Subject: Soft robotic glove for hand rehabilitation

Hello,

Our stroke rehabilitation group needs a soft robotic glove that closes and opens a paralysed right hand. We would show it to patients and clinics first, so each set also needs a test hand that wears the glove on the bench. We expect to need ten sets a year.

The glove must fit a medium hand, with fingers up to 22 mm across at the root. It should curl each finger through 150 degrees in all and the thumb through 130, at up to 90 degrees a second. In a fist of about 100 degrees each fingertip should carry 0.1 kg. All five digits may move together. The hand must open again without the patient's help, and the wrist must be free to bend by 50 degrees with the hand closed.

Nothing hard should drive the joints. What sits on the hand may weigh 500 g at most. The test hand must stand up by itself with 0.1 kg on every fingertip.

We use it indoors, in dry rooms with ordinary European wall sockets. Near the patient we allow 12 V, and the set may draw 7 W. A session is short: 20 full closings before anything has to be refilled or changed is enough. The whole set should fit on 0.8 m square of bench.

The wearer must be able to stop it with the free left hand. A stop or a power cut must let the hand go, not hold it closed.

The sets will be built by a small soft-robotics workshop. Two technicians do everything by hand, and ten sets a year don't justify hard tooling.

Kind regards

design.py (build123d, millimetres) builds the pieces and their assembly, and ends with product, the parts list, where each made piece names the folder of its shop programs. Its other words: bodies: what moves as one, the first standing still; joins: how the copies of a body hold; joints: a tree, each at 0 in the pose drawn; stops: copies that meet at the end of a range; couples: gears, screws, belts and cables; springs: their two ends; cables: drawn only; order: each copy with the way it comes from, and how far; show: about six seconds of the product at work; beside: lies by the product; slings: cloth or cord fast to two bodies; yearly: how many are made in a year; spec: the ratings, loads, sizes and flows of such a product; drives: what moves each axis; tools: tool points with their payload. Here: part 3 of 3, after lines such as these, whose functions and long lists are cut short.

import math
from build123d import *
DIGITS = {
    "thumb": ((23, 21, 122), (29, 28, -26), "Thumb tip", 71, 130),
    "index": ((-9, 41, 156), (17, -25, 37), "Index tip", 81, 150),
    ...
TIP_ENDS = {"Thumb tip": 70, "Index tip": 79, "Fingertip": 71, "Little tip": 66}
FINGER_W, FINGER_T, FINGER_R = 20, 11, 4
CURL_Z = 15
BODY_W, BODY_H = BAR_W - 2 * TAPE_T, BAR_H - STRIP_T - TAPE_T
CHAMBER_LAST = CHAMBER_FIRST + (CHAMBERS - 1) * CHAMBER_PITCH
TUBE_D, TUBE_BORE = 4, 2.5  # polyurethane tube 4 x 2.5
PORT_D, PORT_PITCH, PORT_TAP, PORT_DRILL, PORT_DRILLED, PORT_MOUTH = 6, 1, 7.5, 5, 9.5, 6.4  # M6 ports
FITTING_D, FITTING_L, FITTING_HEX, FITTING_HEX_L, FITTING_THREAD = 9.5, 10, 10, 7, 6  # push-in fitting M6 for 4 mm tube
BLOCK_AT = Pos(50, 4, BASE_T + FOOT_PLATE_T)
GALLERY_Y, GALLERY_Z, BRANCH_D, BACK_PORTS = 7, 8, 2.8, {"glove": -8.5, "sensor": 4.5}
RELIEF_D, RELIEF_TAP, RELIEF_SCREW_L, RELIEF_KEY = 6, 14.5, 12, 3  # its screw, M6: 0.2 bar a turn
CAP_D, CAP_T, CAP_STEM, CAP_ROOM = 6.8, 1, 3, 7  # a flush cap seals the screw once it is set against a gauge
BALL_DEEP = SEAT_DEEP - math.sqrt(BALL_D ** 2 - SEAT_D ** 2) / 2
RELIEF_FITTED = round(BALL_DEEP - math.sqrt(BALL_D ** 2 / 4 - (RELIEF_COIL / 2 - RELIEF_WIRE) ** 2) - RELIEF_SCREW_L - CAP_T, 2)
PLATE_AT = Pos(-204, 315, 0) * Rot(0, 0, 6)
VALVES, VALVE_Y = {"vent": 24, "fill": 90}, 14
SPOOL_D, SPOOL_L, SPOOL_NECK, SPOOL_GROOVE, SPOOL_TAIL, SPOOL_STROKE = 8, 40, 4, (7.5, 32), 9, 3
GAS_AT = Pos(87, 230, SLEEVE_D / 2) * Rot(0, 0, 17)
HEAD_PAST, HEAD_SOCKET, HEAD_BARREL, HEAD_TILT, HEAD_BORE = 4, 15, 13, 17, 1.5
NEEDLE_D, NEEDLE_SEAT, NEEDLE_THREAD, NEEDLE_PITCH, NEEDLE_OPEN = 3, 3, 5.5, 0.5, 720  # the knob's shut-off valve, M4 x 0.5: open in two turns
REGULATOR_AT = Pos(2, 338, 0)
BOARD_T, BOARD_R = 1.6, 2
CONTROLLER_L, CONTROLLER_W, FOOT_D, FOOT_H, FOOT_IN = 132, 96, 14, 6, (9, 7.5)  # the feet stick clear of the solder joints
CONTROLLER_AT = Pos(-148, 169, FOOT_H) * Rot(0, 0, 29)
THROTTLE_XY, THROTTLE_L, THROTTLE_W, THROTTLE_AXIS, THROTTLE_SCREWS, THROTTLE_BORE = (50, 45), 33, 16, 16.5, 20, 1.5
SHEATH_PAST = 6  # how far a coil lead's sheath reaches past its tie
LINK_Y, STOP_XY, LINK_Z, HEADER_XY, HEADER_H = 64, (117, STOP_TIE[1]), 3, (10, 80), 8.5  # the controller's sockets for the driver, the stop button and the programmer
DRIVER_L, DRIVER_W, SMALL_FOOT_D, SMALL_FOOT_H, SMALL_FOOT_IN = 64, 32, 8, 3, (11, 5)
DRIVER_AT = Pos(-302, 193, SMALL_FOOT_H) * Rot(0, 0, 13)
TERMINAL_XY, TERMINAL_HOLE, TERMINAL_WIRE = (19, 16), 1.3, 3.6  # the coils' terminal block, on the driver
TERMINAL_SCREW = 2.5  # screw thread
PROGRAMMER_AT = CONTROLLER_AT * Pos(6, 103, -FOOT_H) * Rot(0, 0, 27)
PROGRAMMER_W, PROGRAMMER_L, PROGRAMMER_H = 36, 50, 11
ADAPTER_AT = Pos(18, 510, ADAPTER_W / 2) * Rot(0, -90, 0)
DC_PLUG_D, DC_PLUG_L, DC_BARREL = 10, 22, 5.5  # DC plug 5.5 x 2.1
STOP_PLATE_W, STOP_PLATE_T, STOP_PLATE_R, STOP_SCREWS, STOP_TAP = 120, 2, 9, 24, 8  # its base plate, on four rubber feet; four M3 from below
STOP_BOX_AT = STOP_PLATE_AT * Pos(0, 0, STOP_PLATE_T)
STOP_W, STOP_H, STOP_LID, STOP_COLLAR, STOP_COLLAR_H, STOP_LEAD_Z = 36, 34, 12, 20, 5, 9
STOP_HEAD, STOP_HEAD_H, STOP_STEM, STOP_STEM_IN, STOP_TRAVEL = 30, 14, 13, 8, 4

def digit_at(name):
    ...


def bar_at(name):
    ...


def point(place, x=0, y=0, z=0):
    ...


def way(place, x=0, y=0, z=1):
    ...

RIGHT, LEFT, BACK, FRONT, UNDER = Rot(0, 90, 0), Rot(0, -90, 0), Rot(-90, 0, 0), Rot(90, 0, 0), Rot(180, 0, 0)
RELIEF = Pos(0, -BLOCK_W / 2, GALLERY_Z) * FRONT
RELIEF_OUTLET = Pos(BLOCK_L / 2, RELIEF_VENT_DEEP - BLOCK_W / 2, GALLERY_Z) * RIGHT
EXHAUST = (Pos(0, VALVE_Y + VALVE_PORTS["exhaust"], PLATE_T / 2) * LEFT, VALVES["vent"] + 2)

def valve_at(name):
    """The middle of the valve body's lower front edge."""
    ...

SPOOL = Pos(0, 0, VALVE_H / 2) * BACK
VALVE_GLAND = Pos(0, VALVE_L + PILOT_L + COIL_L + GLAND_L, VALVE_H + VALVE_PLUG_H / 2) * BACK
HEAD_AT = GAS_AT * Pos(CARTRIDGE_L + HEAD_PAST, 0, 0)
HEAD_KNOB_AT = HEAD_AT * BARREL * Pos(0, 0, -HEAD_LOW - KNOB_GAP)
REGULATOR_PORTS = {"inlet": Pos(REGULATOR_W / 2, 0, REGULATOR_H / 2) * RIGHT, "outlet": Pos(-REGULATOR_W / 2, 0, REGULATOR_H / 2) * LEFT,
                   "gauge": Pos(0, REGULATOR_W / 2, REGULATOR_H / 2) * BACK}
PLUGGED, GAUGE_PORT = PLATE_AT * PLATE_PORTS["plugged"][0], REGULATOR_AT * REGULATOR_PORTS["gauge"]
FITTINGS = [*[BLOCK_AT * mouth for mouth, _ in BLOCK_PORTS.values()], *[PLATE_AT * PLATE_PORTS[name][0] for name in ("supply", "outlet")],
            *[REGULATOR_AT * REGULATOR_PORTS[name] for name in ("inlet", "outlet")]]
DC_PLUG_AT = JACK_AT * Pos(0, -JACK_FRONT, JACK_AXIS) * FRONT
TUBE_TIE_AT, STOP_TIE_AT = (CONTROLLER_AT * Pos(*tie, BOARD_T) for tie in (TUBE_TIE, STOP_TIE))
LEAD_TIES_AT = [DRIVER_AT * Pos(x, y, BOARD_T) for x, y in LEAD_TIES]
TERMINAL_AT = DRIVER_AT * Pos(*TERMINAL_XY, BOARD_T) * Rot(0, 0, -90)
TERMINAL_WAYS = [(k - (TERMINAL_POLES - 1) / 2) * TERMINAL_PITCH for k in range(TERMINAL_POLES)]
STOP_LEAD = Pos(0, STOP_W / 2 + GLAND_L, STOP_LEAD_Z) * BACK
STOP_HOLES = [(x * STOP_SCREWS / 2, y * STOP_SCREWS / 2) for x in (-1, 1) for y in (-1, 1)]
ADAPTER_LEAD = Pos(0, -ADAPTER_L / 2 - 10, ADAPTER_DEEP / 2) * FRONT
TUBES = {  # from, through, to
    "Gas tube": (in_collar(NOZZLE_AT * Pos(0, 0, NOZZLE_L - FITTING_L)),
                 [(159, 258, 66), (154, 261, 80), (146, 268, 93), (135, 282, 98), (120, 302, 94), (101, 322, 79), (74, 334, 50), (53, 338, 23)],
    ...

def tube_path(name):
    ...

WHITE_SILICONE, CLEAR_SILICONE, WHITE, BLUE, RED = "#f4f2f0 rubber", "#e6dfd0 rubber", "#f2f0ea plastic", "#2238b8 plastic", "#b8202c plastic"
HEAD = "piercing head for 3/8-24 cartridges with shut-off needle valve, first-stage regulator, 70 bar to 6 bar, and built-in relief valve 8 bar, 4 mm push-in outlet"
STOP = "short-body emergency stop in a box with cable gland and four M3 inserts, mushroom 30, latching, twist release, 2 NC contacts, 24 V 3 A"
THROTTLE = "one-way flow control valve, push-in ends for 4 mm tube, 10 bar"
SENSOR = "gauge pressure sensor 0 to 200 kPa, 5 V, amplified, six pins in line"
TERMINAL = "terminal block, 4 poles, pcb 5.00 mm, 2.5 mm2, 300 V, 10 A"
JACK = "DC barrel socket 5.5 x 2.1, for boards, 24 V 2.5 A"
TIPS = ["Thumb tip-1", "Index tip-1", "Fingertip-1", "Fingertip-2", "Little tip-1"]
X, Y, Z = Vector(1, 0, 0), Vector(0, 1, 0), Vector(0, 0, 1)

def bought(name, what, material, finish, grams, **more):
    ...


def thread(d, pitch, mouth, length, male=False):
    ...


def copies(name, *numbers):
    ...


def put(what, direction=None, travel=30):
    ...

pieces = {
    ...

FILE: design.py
    **bought("Head collar", HEAD, "acetal (POM)", BLUE, 0.2),
    **bought("Regulator", "miniature pressure regulator, relieving, 10 bar to 0.1 - 1.2 bar, M6 ports and gauge port, locking knob", "PA6-GF30", "black plastic", 32,
             threads=[thread(PORT_D, PORT_PITCH, mouth, PORT_TAP) for mouth in REGULATOR_PORTS.values()]),
    **bought("Safety valve", "miniature safety valve M6, set to 1.6 bar and sealed", "brass", "brass", 10, threads=[thread(PORT_D, PORT_PITCH, Pos(), FITTING_THREAD, True)]),
    **bought("Stop box", STOP, "PC", "#e8c21a plastic", 40, threads=[thread(3, 0.5, Pos(x, y) * UNDER, STOP_TAP) for x, y in STOP_HOLES]), **bought("Stop head", STOP, "PA6", RED, 5),
    **bought("Throttle", THROTTLE, "PBT-GF30", "black plastic", 18, threads=[thread(3, 0.5, Pos(side * THROTTLE_SCREWS / 2, 0) * UNDER, 8) for side in (-1, 1)]),
    **bought("Throttle ring", THROTTLE, "brass", "nickel", 1.5), **bought("Throttle collar", THROTTLE, "acetal (POM)", BLUE, 0.5),
    **bought("Pressure sensor", SENSOR, "PBT-GF30", "black plastic", 3), **bought("Sensor eyelet", SENSOR, "brass", "nickel", 0.2),
    **bought("Sensor pins", SENSOR, "brass", "gold", 0.5),
    **bought("DC jack", JACK, "pbt", "black plastic", 1.23), **bought("DC jack contacts", JACK, "brass, nickel-plated", "nickel", 0.42),
    **bought("Adapter", "medical mains adapter with Europlug, 12 V 1 A 12 W, double insulated", "PC", "black plastic", 67), **bought("DC plug", "DC plug 5.5 x 2.1", "PVC", "black plastic", 4),
    **bought("Terminal block", TERMINAL, "pa66", "#6fae8a plastic", 1.04),

    **bought("Terminal clamps", TERMINAL, "brass, tinned", "tin", 1.68, threads=[thread(TERMINAL_SCREW, 0.45, Pos(x, 0, 6.4), 1.2) for x in TERMINAL_WAYS]),
    **bought("Terminal screws", TERMINAL, "zinc steel", "zinc steel", 0.8, threads=[thread(TERMINAL_SCREW, 0.45, Pos(x, 0, 6.4), 1.8, True) for x in TERMINAL_WAYS]),
    **bought("Programmer", "in-circuit programmer for PIC microcontrollers", "ABS", "#7d1420 plastic", 25),
}
for name in TUBES:
    pieces |= bought(name, f"polyurethane tube 4 x 2.5, {tube_path(name).length:.0f} long", "TPU", "#2a86d4 rubber" if name == "Gas tube" else "clear",
                     round(tube_path(name).length * 0.009, 1), tube=TUBE_D)

bodies, joints, couples, slings, drives, tools, stops, springs = {"stand": ["Base-1"]}, [], [], [], [], [], [], []
joins = [["Wrist manifold-1", "Glove-1", "sew"], ["Cartridge sleeve-1", "Cartridge-1", "press"],
         # the inserts are knurled, and melted in with a hot iron
         *[[c, "Palm form-1", "press"] for c in copies("Insert", 1, 2)],
         *[[c, "Valve plate-1", "press"] for c in copies("Valve dowel", 1, 2, 3, 4)], ["Relief cap-1", "Relief screw-1", "press"],
         *[[c, "Controller board-1", "glue"] for c in copies("Foot", 1, 2, 3, 4)], *[[c, "Driver board-1", "glue"] for c in copies("Small foot", 1, 2, 3, 4)],
         ["Sensor pins-1", "Controller board-1", "solder"], ["DC jack-1", "Controller board-1", "solder"], ["Terminal clamps-1", "Driver board-1", "solder"],
         *[[c, "Stop plate-1", "glue"] for c in copies("Stop foot", 1, 2, 3, 4)],
         *[[c, "Controller board-1", "tie"] for c in copies("Cable tie", 1, 4)], *[[c, "Driver board-1", "tie"] for c in copies("Cable tie", 2, 3)],
         ["DC plug-1", "DC jack contacts-1", "press"],  # held by its contact springs
         # sensor, head and valves come assembled, by their makers' own screws and crimps
         *[[c, "Pressure sensor-1", "press"] for c in copies("Sensor eyelet", 1, 2)],
         ["Head nozzle-1", "Head body-1", "press"],
         *[[f"Valve {a}-{k}", f"Valve {b}-{k}", "press"] for a, b in (("coil", "body"), ("button", "coil"), ("plug", "coil")) for k in (1, 2)]]
glove_steps, finger_steps = [put("Glove-1"), put("Wrist manifold-1", Y)], []

# Each digit is one driven axis: actuator, finger and cage curl together, with no pivot.
# The finger bends on its webs and the actuator on its strain limiter, 11.9 further out, so the two shift by 21 in the fist and by 31 at 150 degrees.
# The actuator is therefore fast to the hand at one place only, the root band, where it pulls. Its two ends press, and slide on the runner
# through the hand keeper and the finger keeper.
# The tip draws back, and stays on the rigid fingertip. Over the creases the knit is sewn to nothing, and stretches freely.
for k, (name, nail) in enumerate(zip(DIGITS, TIPS), 1):
    dummy, cloth, cuff, tip_loop, root_band, arches, tape, near_keeper, far_keeper = (f"{piece}-{k}" for piece in (
        "Dummy finger", "Finger sleeve", "Sleeve hem", "Tip loop", "Root band", "Cage", "Runner", "Hand keeper", "Finger keeper"))
    ply, base_strip, hoop_cloth, pleats, chambers, stopper, nose, inlet, inlet_tie = (f"{piece}-{k}" for piece in (
        "Strain limiter", "Base strip", "Hoop cloth", "Pleated mesh", "Chamber body", "End plug", "Tip shoe", "Inlet connector", "Boss tie"))
    at = digit_at(name)
    along, back = way(at), way(at, 0, 1, 0)
    layers = {name: (chambers, [stopper]), f"{name} finger": (dummy, [dummy, nail, cloth, far_keeper, arches, tape, ply, base_strip, hoop_cloth, pleats, chambers]),
              f"{name} cage": (arches, [cuff, tip_loop]), f"{name} strip": (base_strip, [nose])}
    bodies |= {body: members for body, (_, members) in layers.items()}
    joints += [{"name": body, "type": "hinge", "on": "stand", "moves": body, "at": point(at, z=CURL_Z), "axis": way(at, 1, 0, 0),
                "range": [0, DIGITS[name][4]], "flexes": layer} for body, (layer, _) in layers.items()]
    couples += [{"follows": f"{name} finger", "drive": name, "ratio": 1, "between": [chambers, stopper]},
                *[{"follows": f"{name} {layer}", "drive": f"{name} finger", "ratio": 1, "between": pair} for layer, pair in (("cage", [cuff, nail]), ("strip", [nose, base_strip]))]]
    slings += [[cloth, "stand", f"{name} cage"], *[[c, "stand", f"{name} strip"] for c in (ply, tape, hoop_cloth)], [pleats, "stand", name]]
    # The sliding feeds chambers into the bend: 8 slots share the fist (12.5 degrees each), and 9 share 150 degrees.
    # Its own stiffness taken off, the actuator gives 0.29 N m straight, 0.18 in the fist and 0.15 at 150 degrees at 1.1 bar, and 0.21 in the fist at 1.2 bar.
    # The fist takes 0.135 N m: 0.06 for cage, knit and webs, which open the finger again, 0.015 for the sliding and 0.06 for the payload.
    drives.append({"joint": name, "by": [inlet, chambers], "rated": 0.16, "peak": 0.2, "speed": 90})
    tools.append({"on": nail, "at": point(at, 0, -FINGER_T / 2, TIP_ENDS[nail[:-2]] - 5), "payload_kg": 0.1})
    joins += [[dummy, "Palm form-1", "snap"], [dummy, nail, "snap"], [cloth, nail, "press"],
              *[[c, "Glove-1", "sew"] for c in (root_band, near_keeper)], *[[cloth, c, "sew"] for c in (root_band, far_keeper, cuff)], [cuff, tip_loop, "sew"],
              *[[ply, c, "sew"] for c in (hoop_cloth, root_band, tape, nose)], [tape, root_band, "sew"],  # before the strip is cast
              *[[arches, c, "sew"] for c in (cloth, cuff, tip_loop)],  # whipped round the rails, which are the finger's return spring
              *[[base_strip, c, "overmould"] for c in (ply, hoop_cloth, root_band, nose)], [chambers, pleats, "overmould"],
              [base_strip, chambers, "glue"], [chambers, stopper, "glue"], [hoop_cloth, pleats, "glue"],  # with fresh silicone
              [inlet, chambers, "press"], [inlet_tie, chambers, "tie"]]
    # Hoops, root band, runner and shoe are sewn to the limiter flat, and the strip is cast over these seams: no needle enters the actuator after that.
    # The chambers are bonded on, the hoops lapped over them, and the bar is proved at 2.1 bar under water, with its bleed hole plugged.
    # The band is sewn to sleeve and glove at the finger's sides only. A whole digit comes off the glove by those seams and its hand keeper.
    glove_steps += [{"group": f"{name} chambers", "steps": [put(pleats), put(chambers, -back, 30), put(inlet, -along, 15), {"put": [inlet_tie], "in_place": "tied"}]},
                    {"group": f"{name} sleeve", "steps": [put(cloth), *[put(c, along, 15) for c in (cuff, tip_loop)], put(arches, -back, 15)]},
                    {"group": f"{name} actuator", "steps": [put(ply), put(root_band, -back, 10), put(nose, along, 10), {"put": [tape], "in_place": "threaded"},
                                                            put(hoop_cloth, back, 10), {"put": [base_strip], "in_place": "poured"},
                                                            put(f"@{name} chambers", back, 25), put(stopper, along, 15),
                                                            put(f"@{name} sleeve", -back, 15), {"put": [far_keeper], "in_place": "threaded"}]},
                    put(f"@{name} actuator", along, 80), {"put": [near_keeper], "in_place": "threaded"}]
    finger_steps += [put(c, along, 80) for c in (dummy, nail)]
# With 0.1 kg on every fingertip the stand keeps upright all through the curl: 1.37 N m holds it, and at most 0.09 N m would tip it.
# The glove is sewn off the form, and then pulled on.
order = [put("Base-1"), put("Stand plate-1", -Z), {"group": "form", "steps": [put("Palm form-1"), put(copies("Insert", 1, 2), -Z)]}, put("@form", Z),
         put(copies("Washer", 1, 2), -Z), put(copies("Base screw", 1, 2), -Z),
         *[step for step in glove_steps if "group" in step], {"group": "glove", "steps": [step for step in glove_steps if "put" in step]},
         {"put": ["@glove"], "along": "Palm form-1"}, *finger_steps]


def fit(*numbers):
    """Fittings are screwed in by their inside hexagon, with 0.5 N m: a quarter of what strips their thread in acetal."""
    return [put(what, way(FITTINGS[k - 1]), 15) for k in numbers for what in (f"Port seal-{k}", [f"Fitting-{k}", f"Fitting collar-{k}"])]


relief = BLOCK_AT * RELIEF
bodies["relief ball"] = ["Relief ball-1"]
joints.append({"name": "relief", "type": "slide", "on": "stand", "moves": "relief ball", "at": point(relief, z=-BALL_DEEP), "axis": way(relief), "range": [0, 1.5], "holds_by": "load"})
stops.append({"joint": "relief", "at": 0, "between": ["Relief ball-1", "Port block-1"]})
springs.append({"copy": "Relief spring-1", "from": ["stand", point(relief, z=-CAP_T - RELIEF_SCREW_L)],
                "to": ["relief ball", point(relief, z=-CAP_T - RELIEF_SCREW_L - RELIEF_FITTED)]})
order += [put("Foot plate-1", Z),
          {"group": "port block", "steps": [put("Port block-1"), *[put(f"Relief {part}-1", -Y, 40) for part in ("ball", "spring", "screw", "cap")], *fit(1, 2, 3)]},
          put("@port block", Z), put(copies("Washer", 3, 4), -Z), put(copies("Base screw", 3, 4), -Z)]

bodies["stop head"] = ["Stop head-1"]
joints.append({"name": "stop", "type": "slide", "on": "stand", "moves": "stop head", "at": point(STOP_BOX_AT, z=STOP_H), "axis": -Z, "range": [0, STOP_TRAVEL],
               "holds_by": ["Stop box-1", "Stop head-1"]})
stops.append({"joint": "stop", "at": STOP_TRAVEL, "between": ["Stop head-1", "Stop box-1"]})

bodies["head knob"] = ["Head knob-1"]
joints.append({"name": "shut-off", "type": "screw", "on": "stand", "moves": "head knob", "at": point(HEAD_KNOB_AT), "axis": -way(HEAD_KNOB_AT), "pitch": NEEDLE_PITCH,
               "range": [0, NEEDLE_OPEN]})
stops.append({"joint": "shut-off", "at": 0, "between": ["Head knob-1", "Head body-1"]})

plate_steps = [put("Valve plate-1"), put(copies("Valve dowel", 1, 2, 3, 4), Z), *[put(c, way(PLUGGED)) for c in ("Port seal-8", "Gallery plug-1")], *fit(4, 5)]
for k, name in enumerate(VALVES, 1):
    at = valve_at(name) * SPOOL
    bodies[f"{name} spool"] = [f"Valve spool-{k}"]
    joints.append({"name": f"{name} valve", "type": "slide", "on": "stand", "moves": f"{name} spool", "at": point(at), "axis": way(at), "range": [0, SPOOL_STROKE]})
    stops += [{"joint": f"{name} valve", "at": end, "between": [f"Valve spool-{k}", f"{part}-{k}"]} for end, part in ((0, "Valve cover"), (SPOOL_STROKE, "Valve coil"))]
    springs.append({"copy": f"Valve spring-{k}", "from": ["stand", point(at, z=SPOOL_L + SPOOL_TAIL + SPOOL_STROKE)], "to": [f"{name} spool", point(at, z=SPOOL_L)]})
    plate_steps += [put(copies("Port ring", 3 * k - 2, 3 * k - 1, 3 * k), Z),
                    put([f"Valve {part}-{k}" for part in ("body", "cover", "coil", "button", "plug", "spool", "spring")] + copies("Cover screw", 2 * k - 1, 2 * k), Z),
                    put(copies("Valve screw", 2 * k - 1, 2 * k), -Z)]  # with thread-locking compound
order += [{"group": "valves", "steps": plate_steps}, put("@valves", Z),
          {"group": "controller", "steps": [
              put("Controller board-1"), put(["DC jack-1", "DC jack contacts-1"], Z), put(["Pressure sensor-1", "Sensor pins-1", *copies("Sensor eyelet", 1, 2)], Z),
              put(["Throttle-1", *copies("Throttle ring", 1, 2), *copies("Throttle collar", 1, 2)], Z), put(copies("Throttle screw", 1, 2), -Z),
              put(copies("Foot", 1, 2, 3, 4), -Z)]}, put("@controller", Z),
          {"group": "driver", "steps": [put("Driver board-1"), put(["Terminal block-1", "Terminal clamps-1", "Terminal screws-1"], Z),
                                        put(copies("Small foot", 1, 2, 3, 4), -Z)]}, put("@driver", Z),
          {"group": "regulator", "steps": [put("Regulator-1"), *fit(6, 7), *[put(c, way(GAUGE_PORT)) for c in ("Port seal-9", "Safety valve-1")]]}, put("@regulator", Z),
          put(["Head body-1", "Head knob-1", "Head nozzle-1", "Head collar-1"], Z),
          *[{"put": [f"{name}-1"], "in_place": "threaded"} for name in TUBES],  # laid by hand and pushed home at each end
          {"group": "emergency stop", "steps": [put("Stop plate-1"), put(["Stop box-1", "Stop head-1"], Z), put(copies("Stop screw", 1, 2, 3, 4), -Z),
                                                put(copies("Stop foot", 1, 2, 3, 4), -Z)]}, put("@emergency stop", Z),
          *[{"put": [c], "in_place": "tied"} for c in copies("Cable tie", 1, 2, 3, 4)],
          put("Programmer-1", Z), put("Adapter-1", Z), put("DC plug-1", way(DC_PLUG_AT)), put("Cartridge-2", Z),
          # The cartridge is screwed in last, with every tube home and the head's knob shut.
          {"group": "gas", "steps": [put("Cartridge-1"), put("Cartridge sleeve-1", -way(GAS_AT * RIGHT), 80)]}, put("@gas", -way(GAS_AT * RIGHT), 15)]
TUBE_ENDS = {"Gas tube": ("Head collar-1", "Fitting collar-6"), "Supply tube": ("Fitting collar-7", "Fitting collar-4"), "Valve tube": ("Fitting collar-5", "Throttle collar-1"),
             "Main tube": ("Throttle collar-2", "Fitting collar-1"), "Sensor tube": ("Fitting collar-3", "Pressure sensor-1"), "Glove tube": ("Fitting collar-2", "Wrist manifold-1"),
             **{f"{name.title()} tube": ("Wrist manifold-1", f"Inlet connector-{k}") for k, name in enumerate(DIGITS, 1)}}
# a tube is stretched over a barb, or gripped by the toothed jaws behind a collar, which are left undrawn
joins += [[f"{name}-1", end, "press"] for name, ends in TUBE_ENDS.items() for end in ends]


def lead(d, start, through, end, finish="black rubber"):
    return {"d": d, "finish": finish, "through": [["stand", point(start), way(start)], *[["stand", p] for p in through], ["stand", point(end), -way(end)]]}


def sheath_end(k):
    """Where a coil lead parts into its two cores."""
    return LEAD_TIES_AT[k] * Pos(SHEATH_PAST, 0, TUBE_D / 2) * LEFT


def past_tie(k):
    return point(sheath_end(k), z=SHEATH_PAST + 7)


IN_CHAMBER = (0, BODY_H / 2, CHAMBER_LAST)
IN_HEAD, IN_REGULATOR, IN_BLOCK = point(HEAD_AT, 1 - HEAD_PAST), point(REGULATOR_AT * REGULATOR_PORTS["outlet"], z=-10), point(BLOCK_AT, 0, GALLERY_Y, GALLERY_Z)
FIST = {"thumb": 80, "index": 90, "middle": 100, "ring": 100, "little": 100}

product = {
    "name": "Soft robotic rehabilitation glove",
    "yearly": 10,
    "pieces": pieces, "bodies": bodies, "joins": joins, "joints": joints, "stops": stops, "couples": couples,
    "slings": slings, "springs": springs, "drives": drives, "tools": tools, "order": order,
    "beside": ["Cartridge-2"],
    # Gas: cartridge, piercing head (shut-off knob, then 6 bar, relieved at 8), regulator (1.2 bar at most, with a safety valve at 1.6), fill valve, one-way throttle,
    # port block with relief valve (1.4 bar) and sensor branch, wrist manifold, five actuators; the vent valve lets it out again.
    # Each actuator also bleeds slowly through the 0.2 mm hole in its inlet connector, which the flows below leave out.
    # 12 V, 1 A from the adapter: supply lead, DC jack, 1 A fuse and reverse diode on the controller.
    # 12 V, 0.5 A for the coils: from that rail through the stop lead and both contacts of the emergency stop, then a MOSFET, whose gate
    # the enable switch holds on, and the link cable to the driver.
    # 5 V, 0.5 A: regulator on the controller, for the microcontroller and the pressure sensor, which is soldered to that board.
    # Fill and vent coils, 12 V 0.25 A each: one MOSFET and flyback diode each on the driver, then the two coil leads.
    # The emergency stop breaks the supply of both coils itself: the fill valve shuts, the vent valve opens and the hand is let go.
    "cables": [
        lead(4, valve_at("vent") * VALVE_GLAND, [(-195, 452, 52), (-197, 458, 20), (-215, 438, 3), (-250, 415, 8), (-295, 397, 16), (-340, 365, 8), (-352, 300, 3), (-356, 240, 3), (-336, 211, 5), past_tie(0)], sheath_end(0)),
        lead(4, valve_at("fill") * VALVE_GLAND, [(-129, 460, 52), (-130, 468, 22), (-140, 452, 6), (-165, 446, 3), (-200, 428, 9), (-234, 410, 10), (-294, 385, 3), (-350, 345, 3),
                                                 (-368, 290, 3), (-368, 225, 3), (-340, 197, 5), past_tie(1)], sheath_end(1)),
        *[lead(1.5, sheath_end(k // 2) * UNDER, [], TERMINAL_AT * Pos(x, 0, TERMINAL_WIRE) * FRONT, ("brown rubber", "blue rubber")[k % 2]) for k, x in enumerate(TERMINAL_WAYS)],
        lead(3.5, ADAPTER_AT * ADAPTER_LEAD, [(-4, 442, 15), (-24, 434, 5), (-48, 442, 6), (-72, 450, 15), (-98, 449, 13), (-111, 434, 13), (-98, 420, 21), (-72, 420, 22), (-45, 415, 8),
                                              (-8, 402, 2), (28, 380, 2), (48, 348, 2), (38, 320, 2), (5, 317, 3), (-24, 316, 10)], DC_PLUG_AT * Pos(0, 0, DC_PLUG_L)),
        lead(3, CONTROLLER_AT * Pos(0, LINK_Y, BOARD_T + LINK_Z) * LEFT, [(-208, 226, 2)], DRIVER_AT * Pos(DRIVER_L, DRIVER_W / 2, BOARD_T + LINK_Z) * RIGHT),
        # The stop's lead runs under the controller to its tie; it is long enough to set the stop anywhere on the bench.
        lead(4, STOP_BOX_AT * STOP_LEAD, [(-344, 160, 15), (-336, 188, 12), (-326, 214, 11), (-310, 240, 3), (-270, 250, 2.5), (-225, 240, 2.5),
                                          *[point(CONTROLLER_AT, x, y, 2 - FOOT_H) for x, y in ((5, 72), (40, 62), (80, 44), (128, 27), (152, 28))],
                                          point(CONTROLLER_AT, 162, 43, -2), *[point(STOP_TIE_AT, x, 0, TUBE_D / 2) for x in (18, 4, -3)]],
             CONTROLLER_AT * Pos(*STOP_XY, BOARD_T + LINK_Z) * RIGHT),
        lead(1, CONTROLLER_AT * Pos(*HEADER_XY, BOARD_T + HEADER_H), [], PROGRAMMER_AT * Pos(0, 0, PROGRAMMER_H / 2) * FRONT),
    ],
    "show": [{"move": {"shut-off": NEEDLE_OPEN}, "seconds": 0.4}, {"move": {"vent valve": SPOOL_STROKE, "fill valve": SPOOL_STROKE}, "seconds": 0.3}, {"move": FIST, "seconds": 2.2},
             {"move": {"fill valve": 0}, "seconds": 0.8}, {"move": {"vent valve": 0}, "seconds": 0.3}, {"move": dict.fromkeys(DIGITS, 0), "seconds": 2.4}],
    "spec": {
        "grams": 3400,
        "volts": 12, "watts": 7,
        "loads": [{"in": "Valve plate-1", "bar": 1.6}, *[{"in": c, "bar": 1.4} for c in ("Port block-1", "Wrist manifold-1", "Chamber body-1")]],
        "flows": [{"of": "carbon dioxide", "bar": 6, "in": IN_HEAD, "out": point(REGULATOR_AT * REGULATOR_PORTS["inlet"], z=-10),
                   "open": {"shut-off": NEEDLE_OPEN}, "shut": {"shut-off": 0}},
                  {"of": "carbon dioxide", "bar": 1.4, "in": IN_BLOCK, "out": point(BLOCK_AT * RELIEF_OUTLET, z=-1), "open": {"relief": 1.5}, "shut": {"relief": 0}},
                  *[{"of": "carbon dioxide", "bar": 1.2, "in": IN_REGULATOR, "out": point(bar_at(name), *IN_CHAMBER),
                     "open": {"fill valve": SPOOL_STROKE, "vent valve": SPOOL_STROKE}, "shut": {"fill valve": 0, "vent valve": SPOOL_STROKE}} for name in DIGITS],
                  {"of": "carbon dioxide", "bar": 1.2, "in": point(bar_at("index"), *IN_CHAMBER), "out": point(PLATE_AT * EXHAUST[0], z=-1),
                   "open": {"vent valve": 0}, "shut": {"vent valve": SPOOL_STROKE}}],
    },
}
